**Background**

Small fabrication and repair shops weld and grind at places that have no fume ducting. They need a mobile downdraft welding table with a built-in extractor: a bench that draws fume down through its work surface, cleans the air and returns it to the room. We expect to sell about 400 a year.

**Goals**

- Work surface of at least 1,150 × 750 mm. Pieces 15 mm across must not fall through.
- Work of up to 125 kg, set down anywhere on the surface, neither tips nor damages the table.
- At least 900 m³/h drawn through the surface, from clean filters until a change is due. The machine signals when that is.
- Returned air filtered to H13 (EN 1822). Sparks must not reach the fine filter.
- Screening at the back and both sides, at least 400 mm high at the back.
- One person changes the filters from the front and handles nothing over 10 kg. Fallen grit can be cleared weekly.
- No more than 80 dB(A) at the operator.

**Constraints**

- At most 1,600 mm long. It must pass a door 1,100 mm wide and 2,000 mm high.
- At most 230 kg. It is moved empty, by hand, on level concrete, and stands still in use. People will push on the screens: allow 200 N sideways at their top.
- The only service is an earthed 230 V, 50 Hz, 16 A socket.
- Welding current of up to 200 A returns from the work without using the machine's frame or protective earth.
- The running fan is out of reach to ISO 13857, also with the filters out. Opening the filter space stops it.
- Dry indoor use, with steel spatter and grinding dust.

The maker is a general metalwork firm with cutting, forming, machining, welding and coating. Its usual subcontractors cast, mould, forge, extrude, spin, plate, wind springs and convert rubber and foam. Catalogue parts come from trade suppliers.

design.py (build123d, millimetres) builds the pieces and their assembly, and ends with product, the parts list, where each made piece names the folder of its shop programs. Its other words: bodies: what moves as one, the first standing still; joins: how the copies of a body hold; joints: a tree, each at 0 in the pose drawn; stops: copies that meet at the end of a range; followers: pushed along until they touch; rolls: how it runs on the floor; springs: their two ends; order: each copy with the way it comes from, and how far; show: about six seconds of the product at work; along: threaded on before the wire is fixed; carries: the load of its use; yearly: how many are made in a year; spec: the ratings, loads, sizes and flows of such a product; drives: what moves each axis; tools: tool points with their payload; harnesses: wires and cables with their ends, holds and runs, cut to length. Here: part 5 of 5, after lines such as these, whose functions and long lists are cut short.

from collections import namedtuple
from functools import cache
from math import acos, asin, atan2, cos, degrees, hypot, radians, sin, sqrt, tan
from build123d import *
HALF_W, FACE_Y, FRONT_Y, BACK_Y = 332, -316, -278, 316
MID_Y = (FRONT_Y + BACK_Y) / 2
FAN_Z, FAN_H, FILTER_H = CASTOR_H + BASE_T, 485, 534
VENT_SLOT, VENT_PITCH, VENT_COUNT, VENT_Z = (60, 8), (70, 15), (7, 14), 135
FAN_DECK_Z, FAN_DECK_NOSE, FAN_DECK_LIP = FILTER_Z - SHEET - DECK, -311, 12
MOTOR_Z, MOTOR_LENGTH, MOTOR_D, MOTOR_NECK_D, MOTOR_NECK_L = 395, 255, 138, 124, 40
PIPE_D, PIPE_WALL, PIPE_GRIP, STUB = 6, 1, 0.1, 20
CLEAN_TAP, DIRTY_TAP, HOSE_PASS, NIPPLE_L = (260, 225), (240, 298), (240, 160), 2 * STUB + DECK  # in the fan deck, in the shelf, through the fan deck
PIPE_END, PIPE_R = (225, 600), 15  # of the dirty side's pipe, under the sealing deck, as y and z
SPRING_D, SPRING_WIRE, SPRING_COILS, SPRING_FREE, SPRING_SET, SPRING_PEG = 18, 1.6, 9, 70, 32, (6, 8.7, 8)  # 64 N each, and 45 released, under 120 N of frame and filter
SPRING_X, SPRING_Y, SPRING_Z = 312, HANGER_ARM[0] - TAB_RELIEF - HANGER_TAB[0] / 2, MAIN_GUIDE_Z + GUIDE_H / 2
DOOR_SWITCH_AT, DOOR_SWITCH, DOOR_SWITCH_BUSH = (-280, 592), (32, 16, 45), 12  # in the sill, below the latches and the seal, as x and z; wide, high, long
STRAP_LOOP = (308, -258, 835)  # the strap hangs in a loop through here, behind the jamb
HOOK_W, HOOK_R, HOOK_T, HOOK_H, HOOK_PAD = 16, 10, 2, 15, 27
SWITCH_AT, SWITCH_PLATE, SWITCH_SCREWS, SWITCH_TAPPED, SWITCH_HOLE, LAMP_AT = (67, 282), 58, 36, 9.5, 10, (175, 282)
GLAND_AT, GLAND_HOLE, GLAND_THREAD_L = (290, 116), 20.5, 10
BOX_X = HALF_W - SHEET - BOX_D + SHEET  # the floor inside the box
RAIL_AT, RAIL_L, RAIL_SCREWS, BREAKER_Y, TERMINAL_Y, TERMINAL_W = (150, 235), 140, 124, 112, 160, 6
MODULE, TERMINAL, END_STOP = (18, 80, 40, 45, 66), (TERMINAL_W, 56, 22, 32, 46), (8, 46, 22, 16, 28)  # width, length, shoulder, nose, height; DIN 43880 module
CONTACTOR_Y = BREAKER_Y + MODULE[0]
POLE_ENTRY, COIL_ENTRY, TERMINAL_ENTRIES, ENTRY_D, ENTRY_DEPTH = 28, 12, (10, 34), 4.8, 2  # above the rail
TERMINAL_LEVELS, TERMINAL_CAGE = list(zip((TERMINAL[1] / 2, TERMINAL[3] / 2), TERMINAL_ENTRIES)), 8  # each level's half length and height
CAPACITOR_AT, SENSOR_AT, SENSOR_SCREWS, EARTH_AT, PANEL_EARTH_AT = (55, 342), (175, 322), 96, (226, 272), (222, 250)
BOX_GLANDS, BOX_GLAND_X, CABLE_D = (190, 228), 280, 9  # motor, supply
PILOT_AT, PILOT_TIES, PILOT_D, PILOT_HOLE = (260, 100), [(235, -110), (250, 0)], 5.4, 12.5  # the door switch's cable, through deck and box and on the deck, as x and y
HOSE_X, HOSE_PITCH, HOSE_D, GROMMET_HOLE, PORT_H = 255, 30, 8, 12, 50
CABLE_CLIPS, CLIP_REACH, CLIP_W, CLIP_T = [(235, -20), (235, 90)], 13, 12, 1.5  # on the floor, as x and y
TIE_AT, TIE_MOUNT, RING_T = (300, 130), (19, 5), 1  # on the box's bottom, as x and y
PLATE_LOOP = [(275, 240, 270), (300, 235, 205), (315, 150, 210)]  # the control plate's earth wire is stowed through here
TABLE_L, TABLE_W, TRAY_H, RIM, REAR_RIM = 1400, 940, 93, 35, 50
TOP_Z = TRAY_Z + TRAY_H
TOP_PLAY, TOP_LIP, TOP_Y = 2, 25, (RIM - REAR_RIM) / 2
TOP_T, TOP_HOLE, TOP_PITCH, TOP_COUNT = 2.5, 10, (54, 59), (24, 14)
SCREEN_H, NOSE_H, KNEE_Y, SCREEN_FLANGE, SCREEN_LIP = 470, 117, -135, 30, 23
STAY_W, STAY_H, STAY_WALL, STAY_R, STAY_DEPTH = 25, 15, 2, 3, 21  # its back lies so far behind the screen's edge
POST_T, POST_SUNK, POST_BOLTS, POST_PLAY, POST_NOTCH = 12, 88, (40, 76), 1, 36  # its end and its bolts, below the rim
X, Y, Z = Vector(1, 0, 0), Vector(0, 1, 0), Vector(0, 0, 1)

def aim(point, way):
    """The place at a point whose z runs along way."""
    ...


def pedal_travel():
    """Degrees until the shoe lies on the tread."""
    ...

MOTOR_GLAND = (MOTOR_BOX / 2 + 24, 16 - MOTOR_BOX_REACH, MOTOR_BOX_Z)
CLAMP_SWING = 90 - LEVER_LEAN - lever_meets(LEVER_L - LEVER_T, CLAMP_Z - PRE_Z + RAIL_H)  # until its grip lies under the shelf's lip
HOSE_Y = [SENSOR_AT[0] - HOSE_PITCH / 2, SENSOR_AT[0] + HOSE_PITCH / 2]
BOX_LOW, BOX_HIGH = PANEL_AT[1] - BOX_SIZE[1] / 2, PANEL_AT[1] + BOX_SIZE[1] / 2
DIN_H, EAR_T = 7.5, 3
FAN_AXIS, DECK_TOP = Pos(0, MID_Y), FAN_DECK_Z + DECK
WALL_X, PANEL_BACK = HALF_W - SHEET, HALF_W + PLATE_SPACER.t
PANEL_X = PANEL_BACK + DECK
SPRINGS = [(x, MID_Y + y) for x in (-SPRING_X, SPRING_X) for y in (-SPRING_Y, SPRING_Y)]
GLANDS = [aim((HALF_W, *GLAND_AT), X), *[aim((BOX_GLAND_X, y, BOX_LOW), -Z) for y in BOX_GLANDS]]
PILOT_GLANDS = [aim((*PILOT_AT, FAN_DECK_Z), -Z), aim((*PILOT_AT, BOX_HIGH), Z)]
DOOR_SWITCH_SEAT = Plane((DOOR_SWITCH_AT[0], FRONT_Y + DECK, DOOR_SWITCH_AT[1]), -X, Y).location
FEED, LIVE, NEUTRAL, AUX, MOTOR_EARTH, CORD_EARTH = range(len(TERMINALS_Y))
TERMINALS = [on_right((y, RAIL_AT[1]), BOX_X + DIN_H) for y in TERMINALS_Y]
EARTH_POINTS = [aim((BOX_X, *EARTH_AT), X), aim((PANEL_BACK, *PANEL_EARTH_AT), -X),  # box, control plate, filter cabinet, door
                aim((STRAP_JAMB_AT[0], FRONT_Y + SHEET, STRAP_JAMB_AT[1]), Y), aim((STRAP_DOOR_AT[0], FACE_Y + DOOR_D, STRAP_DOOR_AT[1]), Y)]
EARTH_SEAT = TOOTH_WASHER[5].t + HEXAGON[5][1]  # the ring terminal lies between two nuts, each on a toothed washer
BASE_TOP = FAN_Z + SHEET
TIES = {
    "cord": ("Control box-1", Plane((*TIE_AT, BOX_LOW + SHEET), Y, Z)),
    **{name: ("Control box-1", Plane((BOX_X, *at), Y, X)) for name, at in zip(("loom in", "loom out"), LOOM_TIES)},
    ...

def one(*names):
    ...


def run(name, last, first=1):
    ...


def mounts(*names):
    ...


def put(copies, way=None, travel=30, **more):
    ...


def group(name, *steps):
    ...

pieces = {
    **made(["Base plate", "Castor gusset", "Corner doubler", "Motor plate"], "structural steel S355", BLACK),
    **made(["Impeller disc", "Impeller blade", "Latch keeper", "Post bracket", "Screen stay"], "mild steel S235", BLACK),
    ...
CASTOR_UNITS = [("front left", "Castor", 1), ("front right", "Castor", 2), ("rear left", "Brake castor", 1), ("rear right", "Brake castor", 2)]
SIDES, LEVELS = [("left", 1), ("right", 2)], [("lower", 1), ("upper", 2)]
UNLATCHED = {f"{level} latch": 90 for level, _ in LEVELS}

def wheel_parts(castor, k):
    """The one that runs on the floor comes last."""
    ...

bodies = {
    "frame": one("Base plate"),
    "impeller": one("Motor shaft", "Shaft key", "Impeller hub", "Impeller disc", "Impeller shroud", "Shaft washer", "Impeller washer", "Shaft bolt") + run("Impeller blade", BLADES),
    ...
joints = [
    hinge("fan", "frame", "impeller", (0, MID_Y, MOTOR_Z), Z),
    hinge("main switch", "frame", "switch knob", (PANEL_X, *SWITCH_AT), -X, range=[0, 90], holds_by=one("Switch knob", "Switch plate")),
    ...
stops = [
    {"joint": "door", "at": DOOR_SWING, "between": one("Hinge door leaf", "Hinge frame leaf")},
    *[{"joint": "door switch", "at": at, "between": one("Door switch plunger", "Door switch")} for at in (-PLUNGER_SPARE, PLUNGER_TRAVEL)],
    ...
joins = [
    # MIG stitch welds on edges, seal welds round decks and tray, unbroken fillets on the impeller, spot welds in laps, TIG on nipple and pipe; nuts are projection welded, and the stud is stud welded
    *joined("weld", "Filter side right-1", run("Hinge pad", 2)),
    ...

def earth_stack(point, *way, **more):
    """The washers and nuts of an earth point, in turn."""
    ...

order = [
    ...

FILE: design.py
    group("door", put("Door-1"), put(run("Hinge plate", 2), -X), group("liner", put("Door liner-1"), put("Earth stud-3", -Y), put("Door bar-1", Y)), put("@liner", Y, 40), put("Door seal-1", Y), *earth_stack(4, Y), put(mounts("liner"), Y),
          *[put([f"Latch housing-{k}", f"Latch spindle-{k}"], -Y, 50) for _, k in LEVELS], put(run("Latch nut", 2), Y, 50), put(run("Latch seal", 2), Y), put("Dust cap-1", -Y),
          *[put(run(name, 2), Y) for name in ("Latch tongue", "Tongue washer", "Tongue screw")],
          *[put([f"Hinge door leaf-{k}", f"Hinge frame leaf-{k}", *run("Hinge washer", 2 * k, 2 * k - 1)], X) for _, k in LEVELS], put(run("Hinge screw", 4), X),
          put("Key holder-1", -Y), put("Key-1", path=[[0, 0, HOOK_H - 1], [0, -30, 0]])),
    put("@door", path=[[21, 0, 0], [0, -80, 0]]),
    put(run("Hinge screw", 8, 5), X),

    # table
    group("tray", put("Tray-1"), put(run("Screen nut", 19, 11), -Z), *[put(f"Ledge-{k}", path=[[0, inward, 0], [0, 0, 60]]) for k, inward in ((1, 70), (2, -70))],
          put(run("Rib", 4), Z, 100), put(run("Outlet collar", 3), Z, 100),
          group("left end", put("Tray end left-1"), put(run("Screen nut", 5), -Z)), put("@left end", -X, 60),
          group("right end", put("Tray end right-1"), put(run("Screen nut", 10, 6), -Z)), put("@right end", X, 60),
          *[put(f"Post bracket-{k}", path=[[0, 80, 0], [inward, 0, 0], [0, 0, 100]]) for k, inward in ((1, 50), (2, -50))]),
    put("Gasket-2", Z),
    put("@tray", Z),
    put(run("Joint washer", 12, 7), Z, 100),
    put(run("Joint bolt", 12, 7), Z, 110),
    *[group(f"{side} corner", put(f"Corner angle-{k}"), put(run("Screen nut", 19 + 4 * k, 16 + 4 * k), Y, 20)) for side, k in SIDES],
    group("back screen", put("Back screen-1"), put("@left corner", -Y, 40), put("@right corner", -Y, 40)),
    put("@back screen", Z),
    *[put(run(name, 19, 11), Z) for name in ("Screen washer", "Screen screw")],
    *[group(f"{side} screen", put(f"Side screen {side}-1"), group(f"{side} stay", put(f"Screen post-{k}"), put(f"Screen stay-{k}", Z)),
            put(f"@{side} stay", path=[[0, 0, -25], [0, POST_NOTCH - STAY_DEPTH - 0.5, 0], [inward, 0, 0]])) for (side, k), inward in zip(SIDES, (60, -60))],
    *[put(f"@{side} screen", Z, 100) for side, _ in SIDES],
    *[put(run(name, 2 * k, 2 * k - 1), path=[[0, 70, 0], [inward, 0, 0], [0, 0, 100]]) for name in ("Post washer", "Post bolt") for k, inward in ((1, 50), (2, -50))],
    *[put(run(name, 10), Z) for name in ("Screen washer", "Screen screw")],
    *[put(run(name, 27, 20), -Y) for name in ("Screen washer", "Screen screw")],
    put(run("Baffle", 3), Z, 60),
    group("worktop", put("Worktop-1"), put("Return lug-1", Z), put(run("Return bolt", 2), Z), put(run("Return washer", 2), -Z), put(run("Return nut", 2), -Z)),
    put("@worktop", Z, 60),
    put(run("Hook holder", 2), -X),
    put(run("Lifting hook", 2), path=[[0, 0, HOOK_H], [-30, 0, 0]]),
]

# Supply: 230 V 50 Hz from a 16 A socket, and nothing else. The 3 x 1.5 cord goes on outside the wall gland to an earthed plug
#   Contactor coil, 2 W: from the breaker through the door switch, by a 2 x 0.75 cable. With the door open the fan stops, and draws no dust past the filters.
#   Fan motor, 750 W, 4.8 A: a 4 x 1.5 cable from the terminals; its auxiliary winding through the 25 uF capacitor; its cut-out lies in the winding.
#   Filter lamp, 1 W: from the live terminal through the pressure switch, whose hoses reach both sides of the filters. It is set to 600 Pa,
#     the filters' final resistance; the flow has then fallen from 1270 to 1050 m3/h.
#   Earth: cord, two earth terminals and the rail between them, motor, the stud in the box and the stud on the control plate. The joint bolts' toothed washers bond the filter cabinet and the tray, and a strap the door.
#   Welding current: from the work through the worktop to the lug that is bolted on it. The worktop lies on coated ribs, which keep tray and earth core out of that circuit only until the coating wears.
#   The wires to the control plate have loops, so that it stands on the floor beside the open box. Each screw clamp takes one wire.
BROWN, BLUE, EARTH = "1.5 mm2 brown", "1.5 mm2 blue", "1.5 mm2 green-yellow"
MOTOR_AMPS, AUX_AMPS, COIL_AMPS, LAMP_AMPS = 4.8, 2.2, 0.02, 0.01
WIRE_D, LOOM_D = 4, 6.5
GLAND_NECK, GLAND_CAP = Pos(0, 0, -3), Pos(0, 0, 20)  # a cable lies straight between them


def end(on, by, at, out, **more):
    return {"on": on, "by": by, "at": list(at), "out": list(out)} | more


def terminal(k, way, level):
    """A wire entry of a rail terminal, which has one above and one below on each level."""
    half, z = TERMINAL_LEVELS[level]
    entry = TERMINALS[k] * Pos(0, way * (half - ENTRY_DEPTH), z)
    return end((run("Terminal bar", 4) + run("Earth terminal bar", 2))[k], "ferrule", entry.position, Z * way)


def module(copy, y, way, height):
    return end(copy, "ferrule", (BOX_X + DIN_H + height, y, RAIL_AT[1] + way * (MODULE[1] / 2 - ENTRY_DEPTH)), Z * way)


def breaker(way):
    return module("Circuit breaker-1", BREAKER_Y, way, POLE_ENTRY)


def contactor(way, height):
    return module("Contactor-1", CONTACTOR_Y, way, height)


def switch(way):
    return end("Main switch-1", "ferrule", (PANEL_BACK - 42, SWITCH_AT[0], SWITCH_AT[1] + way * 25), Z * way, row=list(Y), pitch=14)


def earth_ring(k, out):
    seat = Plane(EARTH_POINTS[k - 1]).offset(EARTH_SEAT)
    return end(f"Earth nut-{2 * k - 1}", "ring M5", seat.origin, out, row=list(seat.z_dir))


def held(copy, place, **more):
    return {"by": copy, "at": list(place.position), "along": list(Plane(place).z_dir)} | more


def gland(k):
    return held(f"Cable gland-{k}", GLANDS[k - 1] * GLAND_CAP)


def ties(bundle, *names):
    """Holds on these mounts, for a bundle of that diameter."""
    return {name: {"tie": copy, "at": list(TIES[name][1].offset(TIE_MOUNT[1] + bundle / 2).origin), "along": list(TIES[name][1].x_dir)} for name, copy in zip(names, mounts(*names))}


def jacket_end(y):
    return {"by": "strip", "at": [BOX_GLAND_X, y, BOX_LOW + 14], "along": list(Z)}


def hose(side, y, stub, holds, via):
    """From a port of the pressure switch, through its grommet, to the nipple or the pipe; its 5 mm bore is stretched over both."""
    return {"name": f"{side} side hose", "after": "@rail",
            "ends": {"switch": end("Pressure switch-1", "fitting", (HOSE_X, y, SENSOR_AT[1] + PORT_H), Z), "stub": stub},
            "holds": holds,
            "runs": [["switch", via[0], [HOSE_X, y, BOX_HIGH + 10], *via[1:], "stub"]],
            "cables": [{"kind": "silicone hose 8x5", "d": HOSE_D, "from": "switch", "to": "stub"}]}


FLOOR_HOLDS = {f"clip {k}": held(f"Cable clip-{k}", aim((*p, BASE_TOP + CLIP_T + CABLE_D / 2), Y), after=f"Cable clip-{k}") for k, p in enumerate(CABLE_CLIPS, 1)}

harnesses = [
    {"name": "Supply cord", "after": "@rail",
     "ends": {"mains": {"by": "open", "at": [HALF_W + 33, *GLAND_AT], "out": list(-X)}, "jacket": jacket_end(BOX_GLANDS[1]), "switch": switch(-1), "earth": terminal(CORD_EARTH, -1, 1)},
     "holds": {"wall": held("Cable gland-1", GLANDS[0] * GLAND_NECK), "box": gland(3)} | ties(LOOM_D, "cord"),
     "runs": [["mains", 36, "wall", 117, "box", 34, "jacket"], ["jacket", 122, [BOX_GLAND_X + 8, BOX_GLANDS[1] - 12, BOX_LOW + 34], "cord", 240, "switch"], ["jacket", 150, "earth"]],
     "cables": [{"kind": "3x1.5 rubber cable", "d": CABLE_D, "from": "mains", "to": "jacket", "cores": [["L", "1", "1", "brown", MOTOR_AMPS], ["N", "2", "2", "blue", MOTOR_AMPS], ["PE", "3", "3", "green-yellow", 0]]}],
     "wires": [["L", "jacket.1", "switch.1", BROWN, MOTOR_AMPS], ["N", "jacket.2", "switch.2", BLUE, MOTOR_AMPS], ["PE", "jacket.3", "earth.1", EARTH, 0]]},
    {"name": "Motor cable", "after": "@fan unit",
     "ends": {"motor": end("Motor case-1", "lead", Vector(0, MID_Y, MOTOR_Z) + MOTOR_GLAND, X), "jacket": jacket_end(BOX_GLANDS[0]), **{name: terminal(k, -1, 1) for k, name in enumerate(("live", "neutral", "aux", "earth"), LIVE)}},
     "holds": FLOOR_HOLDS | {"box": gland(2)},
     "runs": [["motor", 315, "clip 1", 111, "clip 2", 140, "box", 34, "jacket"], ["jacket", 50, "live"], ["jacket", 46, "neutral"], ["jacket", 44, "aux"], ["jacket", 85, "earth"]],
     "cables": [{"kind": "4x1.5 cable", "d": CABLE_D, "from": "motor", "to": "jacket",
                 "cores": [["L3", "1", "1", "brown", MOTOR_AMPS], ["N1", "2", "2", "blue", MOTOR_AMPS], ["AUX", "3", "3", "black", AUX_AMPS], ["PE", "4", "4", "green-yellow", 0]]}],
     "wires": [["L3", "jacket.1", "live.1", BROWN, MOTOR_AMPS], ["N1", "jacket.2", "neutral.1", BLUE, MOTOR_AMPS], ["AUX", "jacket.3", "aux.1", "1.5 mm2 black", AUX_AMPS], ["PE", "jacket.4", "earth.1", EARTH, 0]]},
    {"name": "Panel loom", "after": "@rail",
     "ends": {"switch": switch(1), "breaker": breaker(1), "live": terminal(LIVE, 1, 0), "neutral": terminal(NEUTRAL, 1, 0), "aux": terminal(AUX, 1, 1),
              "capacitor": end("Run capacitor-1", "spade 6.3", (BOX_X + 72, *CAPACITOR_AT), X, row=list(Z), pitch=14)},
     "holds": ties(LOOM_D, "loom in", "loom out"),
     "runs": [["switch", 280, "loom in", 55, "loom out"], ["loom in", 75, "breaker"], ["capacitor", 148, "loom in"],
              ["loom out", 48, "live"], ["loom out", 54, "neutral"], ["loom out", 80, "aux"]],
     "wires": [["L1", "switch.1", "breaker.1", BROWN, MOTOR_AMPS], ["N1", "switch.2", "neutral.1", BLUE, MOTOR_AMPS],
               ["L3", "capacitor.1", "live.1", "1.5 mm2 black", AUX_AMPS], ["AUX", "capacitor.2", "aux.1", "1.5 mm2 black", AUX_AMPS]]},
    {"name": "Door switch cable", "after": "Door switch nut-1",
     "ends": {"door": end("Door switch-1", "lead", (DOOR_SWITCH_SEAT * Pos(0, 0, DOOR_SWITCH[2])).position, Y), "jacket": {"by": "strip", "at": [*PILOT_AT, BOX_HIGH - 14], "along": list(-Z)},
              "feed": terminal(FEED, 1, 0), "coil": contactor(1, COIL_ENTRY)},
     "holds": ties(PILOT_D, "sill left", "sill middle", "sill right", "deck front", "deck rear") | {name: held(f"Small gland-{k}", PILOT_GLANDS[k - 1] * at) for name, k, at in (("neck", 1, GLAND_NECK), ("deck", 1, GLAND_CAP), ("box", 2, GLAND_CAP))},
     "runs": [["door", 146, "sill left", 146, "sill middle", 146, "sill right", 146, "deck front", 113, "deck rear", 118, "neck", 23, "deck", 141, "box", 34, "jacket"], ["jacket", 145, "feed"], ["jacket", 120, "coil"]],
     "cables": [{"kind": "2x0.75 cable", "d": PILOT_D, "from": "door", "to": "jacket", "cores": [["L2", "1", "1", "brown", COIL_AMPS], ["SHUT", "2", "2", "black", COIL_AMPS]]}],
     "wires": [["L2", "jacket.1", "feed.1", "0.75 mm2 brown", COIL_AMPS], ["SHUT", "jacket.2", "coil.1", "0.75 mm2 black", COIL_AMPS]]},
    *[{"name": name, "after": "End stop-4", "ends": {"device": device, "terminal": block}, "runs": [["device", length, "terminal"]], "wires": [[net, "device.1", "terminal.1", *wire]]}
      for name, net, device, block, length, wire in (
          ("Breaker link", "L2", breaker(-1), terminal(FEED, -1, 1), 82, (BROWN, MOTOR_AMPS)),
          ("Contactor feed", "L2", contactor(1, POLE_ENTRY), terminal(FEED, 1, 1), 65, (BROWN, MOTOR_AMPS)),
          ("Contactor link", "L3", contactor(-1, POLE_ENTRY), terminal(LIVE, -1, 0), 64, (BROWN, MOTOR_AMPS)),
          ("Coil return", "N1", contactor(-1, COIL_ENTRY), terminal(NEUTRAL, -1, 0), 62, ("0.75 mm2 blue", COIL_AMPS)))],
    {"name": "Lamp wires", "after": "@rail",
     "ends": {"live": terminal(LIVE, 1, 1), "neutral": terminal(NEUTRAL, 1, 1),
              "sensor": end("Pressure switch-1", "spade 6.3", (BOX_X + 30, SENSOR_AT[0] + 38, SENSOR_AT[1]), Y, row=list(Z), pitch=10),
              "lamp": end("Filter lamp-1", "ferrule", (PANEL_X - 38, LAMP_AT[0] + 10, LAMP_AT[1]), Y, row=list(Z), pitch=7)},
     "runs": [["live", 125, "sensor"], ["sensor", 300, "lamp"], ["lamp", 260, "neutral"]],
     "wires": [["L3", "live.1", "sensor.1", "0.75 mm2 red", LAMP_AMPS], ["FULL", "sensor.2", "lamp.2", "0.75 mm2 red", LAMP_AMPS], ["N1", "lamp.1", "neutral.1", "0.75 mm2 blue", LAMP_AMPS]]},
    *[{"name": name, "after": "@rail",
       "ends": {"rail": terminal(CORD_EARTH, 1, k - 1), "stud": earth_ring(k, -Y)},
       "runs": [["rail", *way, "stud"]],
       "wires": [["PE", "rail.1", "stud.1", EARTH, 0]]} for name, k, way in (("Box earth", 1, [36]), ("Plate earth", 2, [320, *map(list, PLATE_LOOP)]))],
    {"name": "Door earth", "after": "Hinge screw-8",
     "ends": {"cabinet": earth_ring(3, -Z), "door": earth_ring(4, -Z)},
     "holds": ties(WIRE_D, "liner"),
     "runs": [["cabinet", 215, list(STRAP_LOOP), "liner", 34.5, "door"]],
     "wires": [["PE", "cabinet.1", "door.1", "2.5 mm2 green-yellow flex", 0]]},
    hose("Clean", HOSE_Y[1], end("Sensing nipple-1", "fitting", (*CLEAN_TAP, FAN_DECK_Z - STUB), -Z), ties(HOSE_D, "clean"), (145, "clean", 110)),
    hose("Dirty", HOSE_Y[0], end("Sensing pipe-1", "fitting", (DIRTY_TAP[0], *PIPE_END), -Y), ties(HOSE_D, "dirty"),
         (140, "dirty", 215, [*HOSE_PASS, FAN_DECK_Z - 10], [*HOSE_PASS, DECK_TOP + 5])) | {"after": "Pipe filter-1"},
]

product = {
    "name": "Mobile downdraft welding table with built-in extractor",
    "yearly": 400,
    "pieces": pieces,
    "bodies": bodies,
    "joins": joins,
    "joints": joints,
    "stops": stops,
    "followers": [{"joint": "door switch", "between": one("Door switch plunger", "Door liner"), "toward": 1},
                  {"joint": "filter lift", "between": ["Lifting frame-1", "Clamp cam-1", "Clamp cam-3"], "toward": 1}],
    "springs": [{"copy": f"Lifting spring-{k}", "from": ["frame", [*p, SPRING_Z]], "to": ["lifting frame", [*p, SPRING_Z + SPRING_SET]]} for k, p in enumerate(SPRINGS, 1)],
    "drives": [{"joint": "fan", "by": one("Motor case", "Motor shaft"), "rated": 2.56, "peak": 4.6, "speed": 2800 * 6, "brake": False}],
    "tools": [{"on": "Worktop-1", "at": [0, TOP_Y, TOP_Z], "payload_kg": 150}],
    "carries": [{"on": one("Worktop"), "newtons": 1500}],
    "rolls": {"along": [1, 0, 0], "wheels": [[f"{place} wheel", wheel_parts(name, k)[-1]] for place, name, k in CASTOR_UNITS]},
    "harnesses": harnesses,
    "order": order,
    "show": [
        {"move": {"roll": -250}, "seconds": 1},
        {"move": {f"{side} brake": pedal_travel() for side, _ in SIDES} | {"main switch": 90}, "seconds": 0.5},
        {"move": {"fan": 1800}, "seconds": 1.5, "steady": True},
        {"move": UNLATCHED | {"main switch": 0}, "seconds": 0.5},
        {"move": {"door": 120}, "seconds": 1},
        {"move": {f"{side} clamp": CLAMP_SWING for side, _ in SIDES} | {"spark mesh": 300}, "seconds": 0.7},
        {"move": {"main filter": 300, "prefilter": 200, "worktop": 150}, "seconds": 1},
    ],
    "spec": {
        "size": [TABLE_L, TABLE_W, TOP_Z + SCREEN_H],
        "grams": 178000,
        "volts": 230,
        "watts": 750,
        "flows": [{"of": "air", "bar": 0.02, "in": [TOP_PITCH[0] / 2, TOP_Y + TOP_PITCH[1] / 2, TOP_Z - 10], "out": [0, BACK_Y - 10, FAN_Z + VENT_Z + VENT_PITCH[1] / 2]}],  # suction, through the pores of both filter papers
        "mates": [["Motor plate-1", "IEC 80 B5 bell", [0, MID_Y, MOTOR_Z], list(-Z)], ["Impeller hub-1", "keyed hub 19"], ["Control plate-1", "22 hole", [PANEL_X, *LAMP_AT], list(X)]],
    },
}
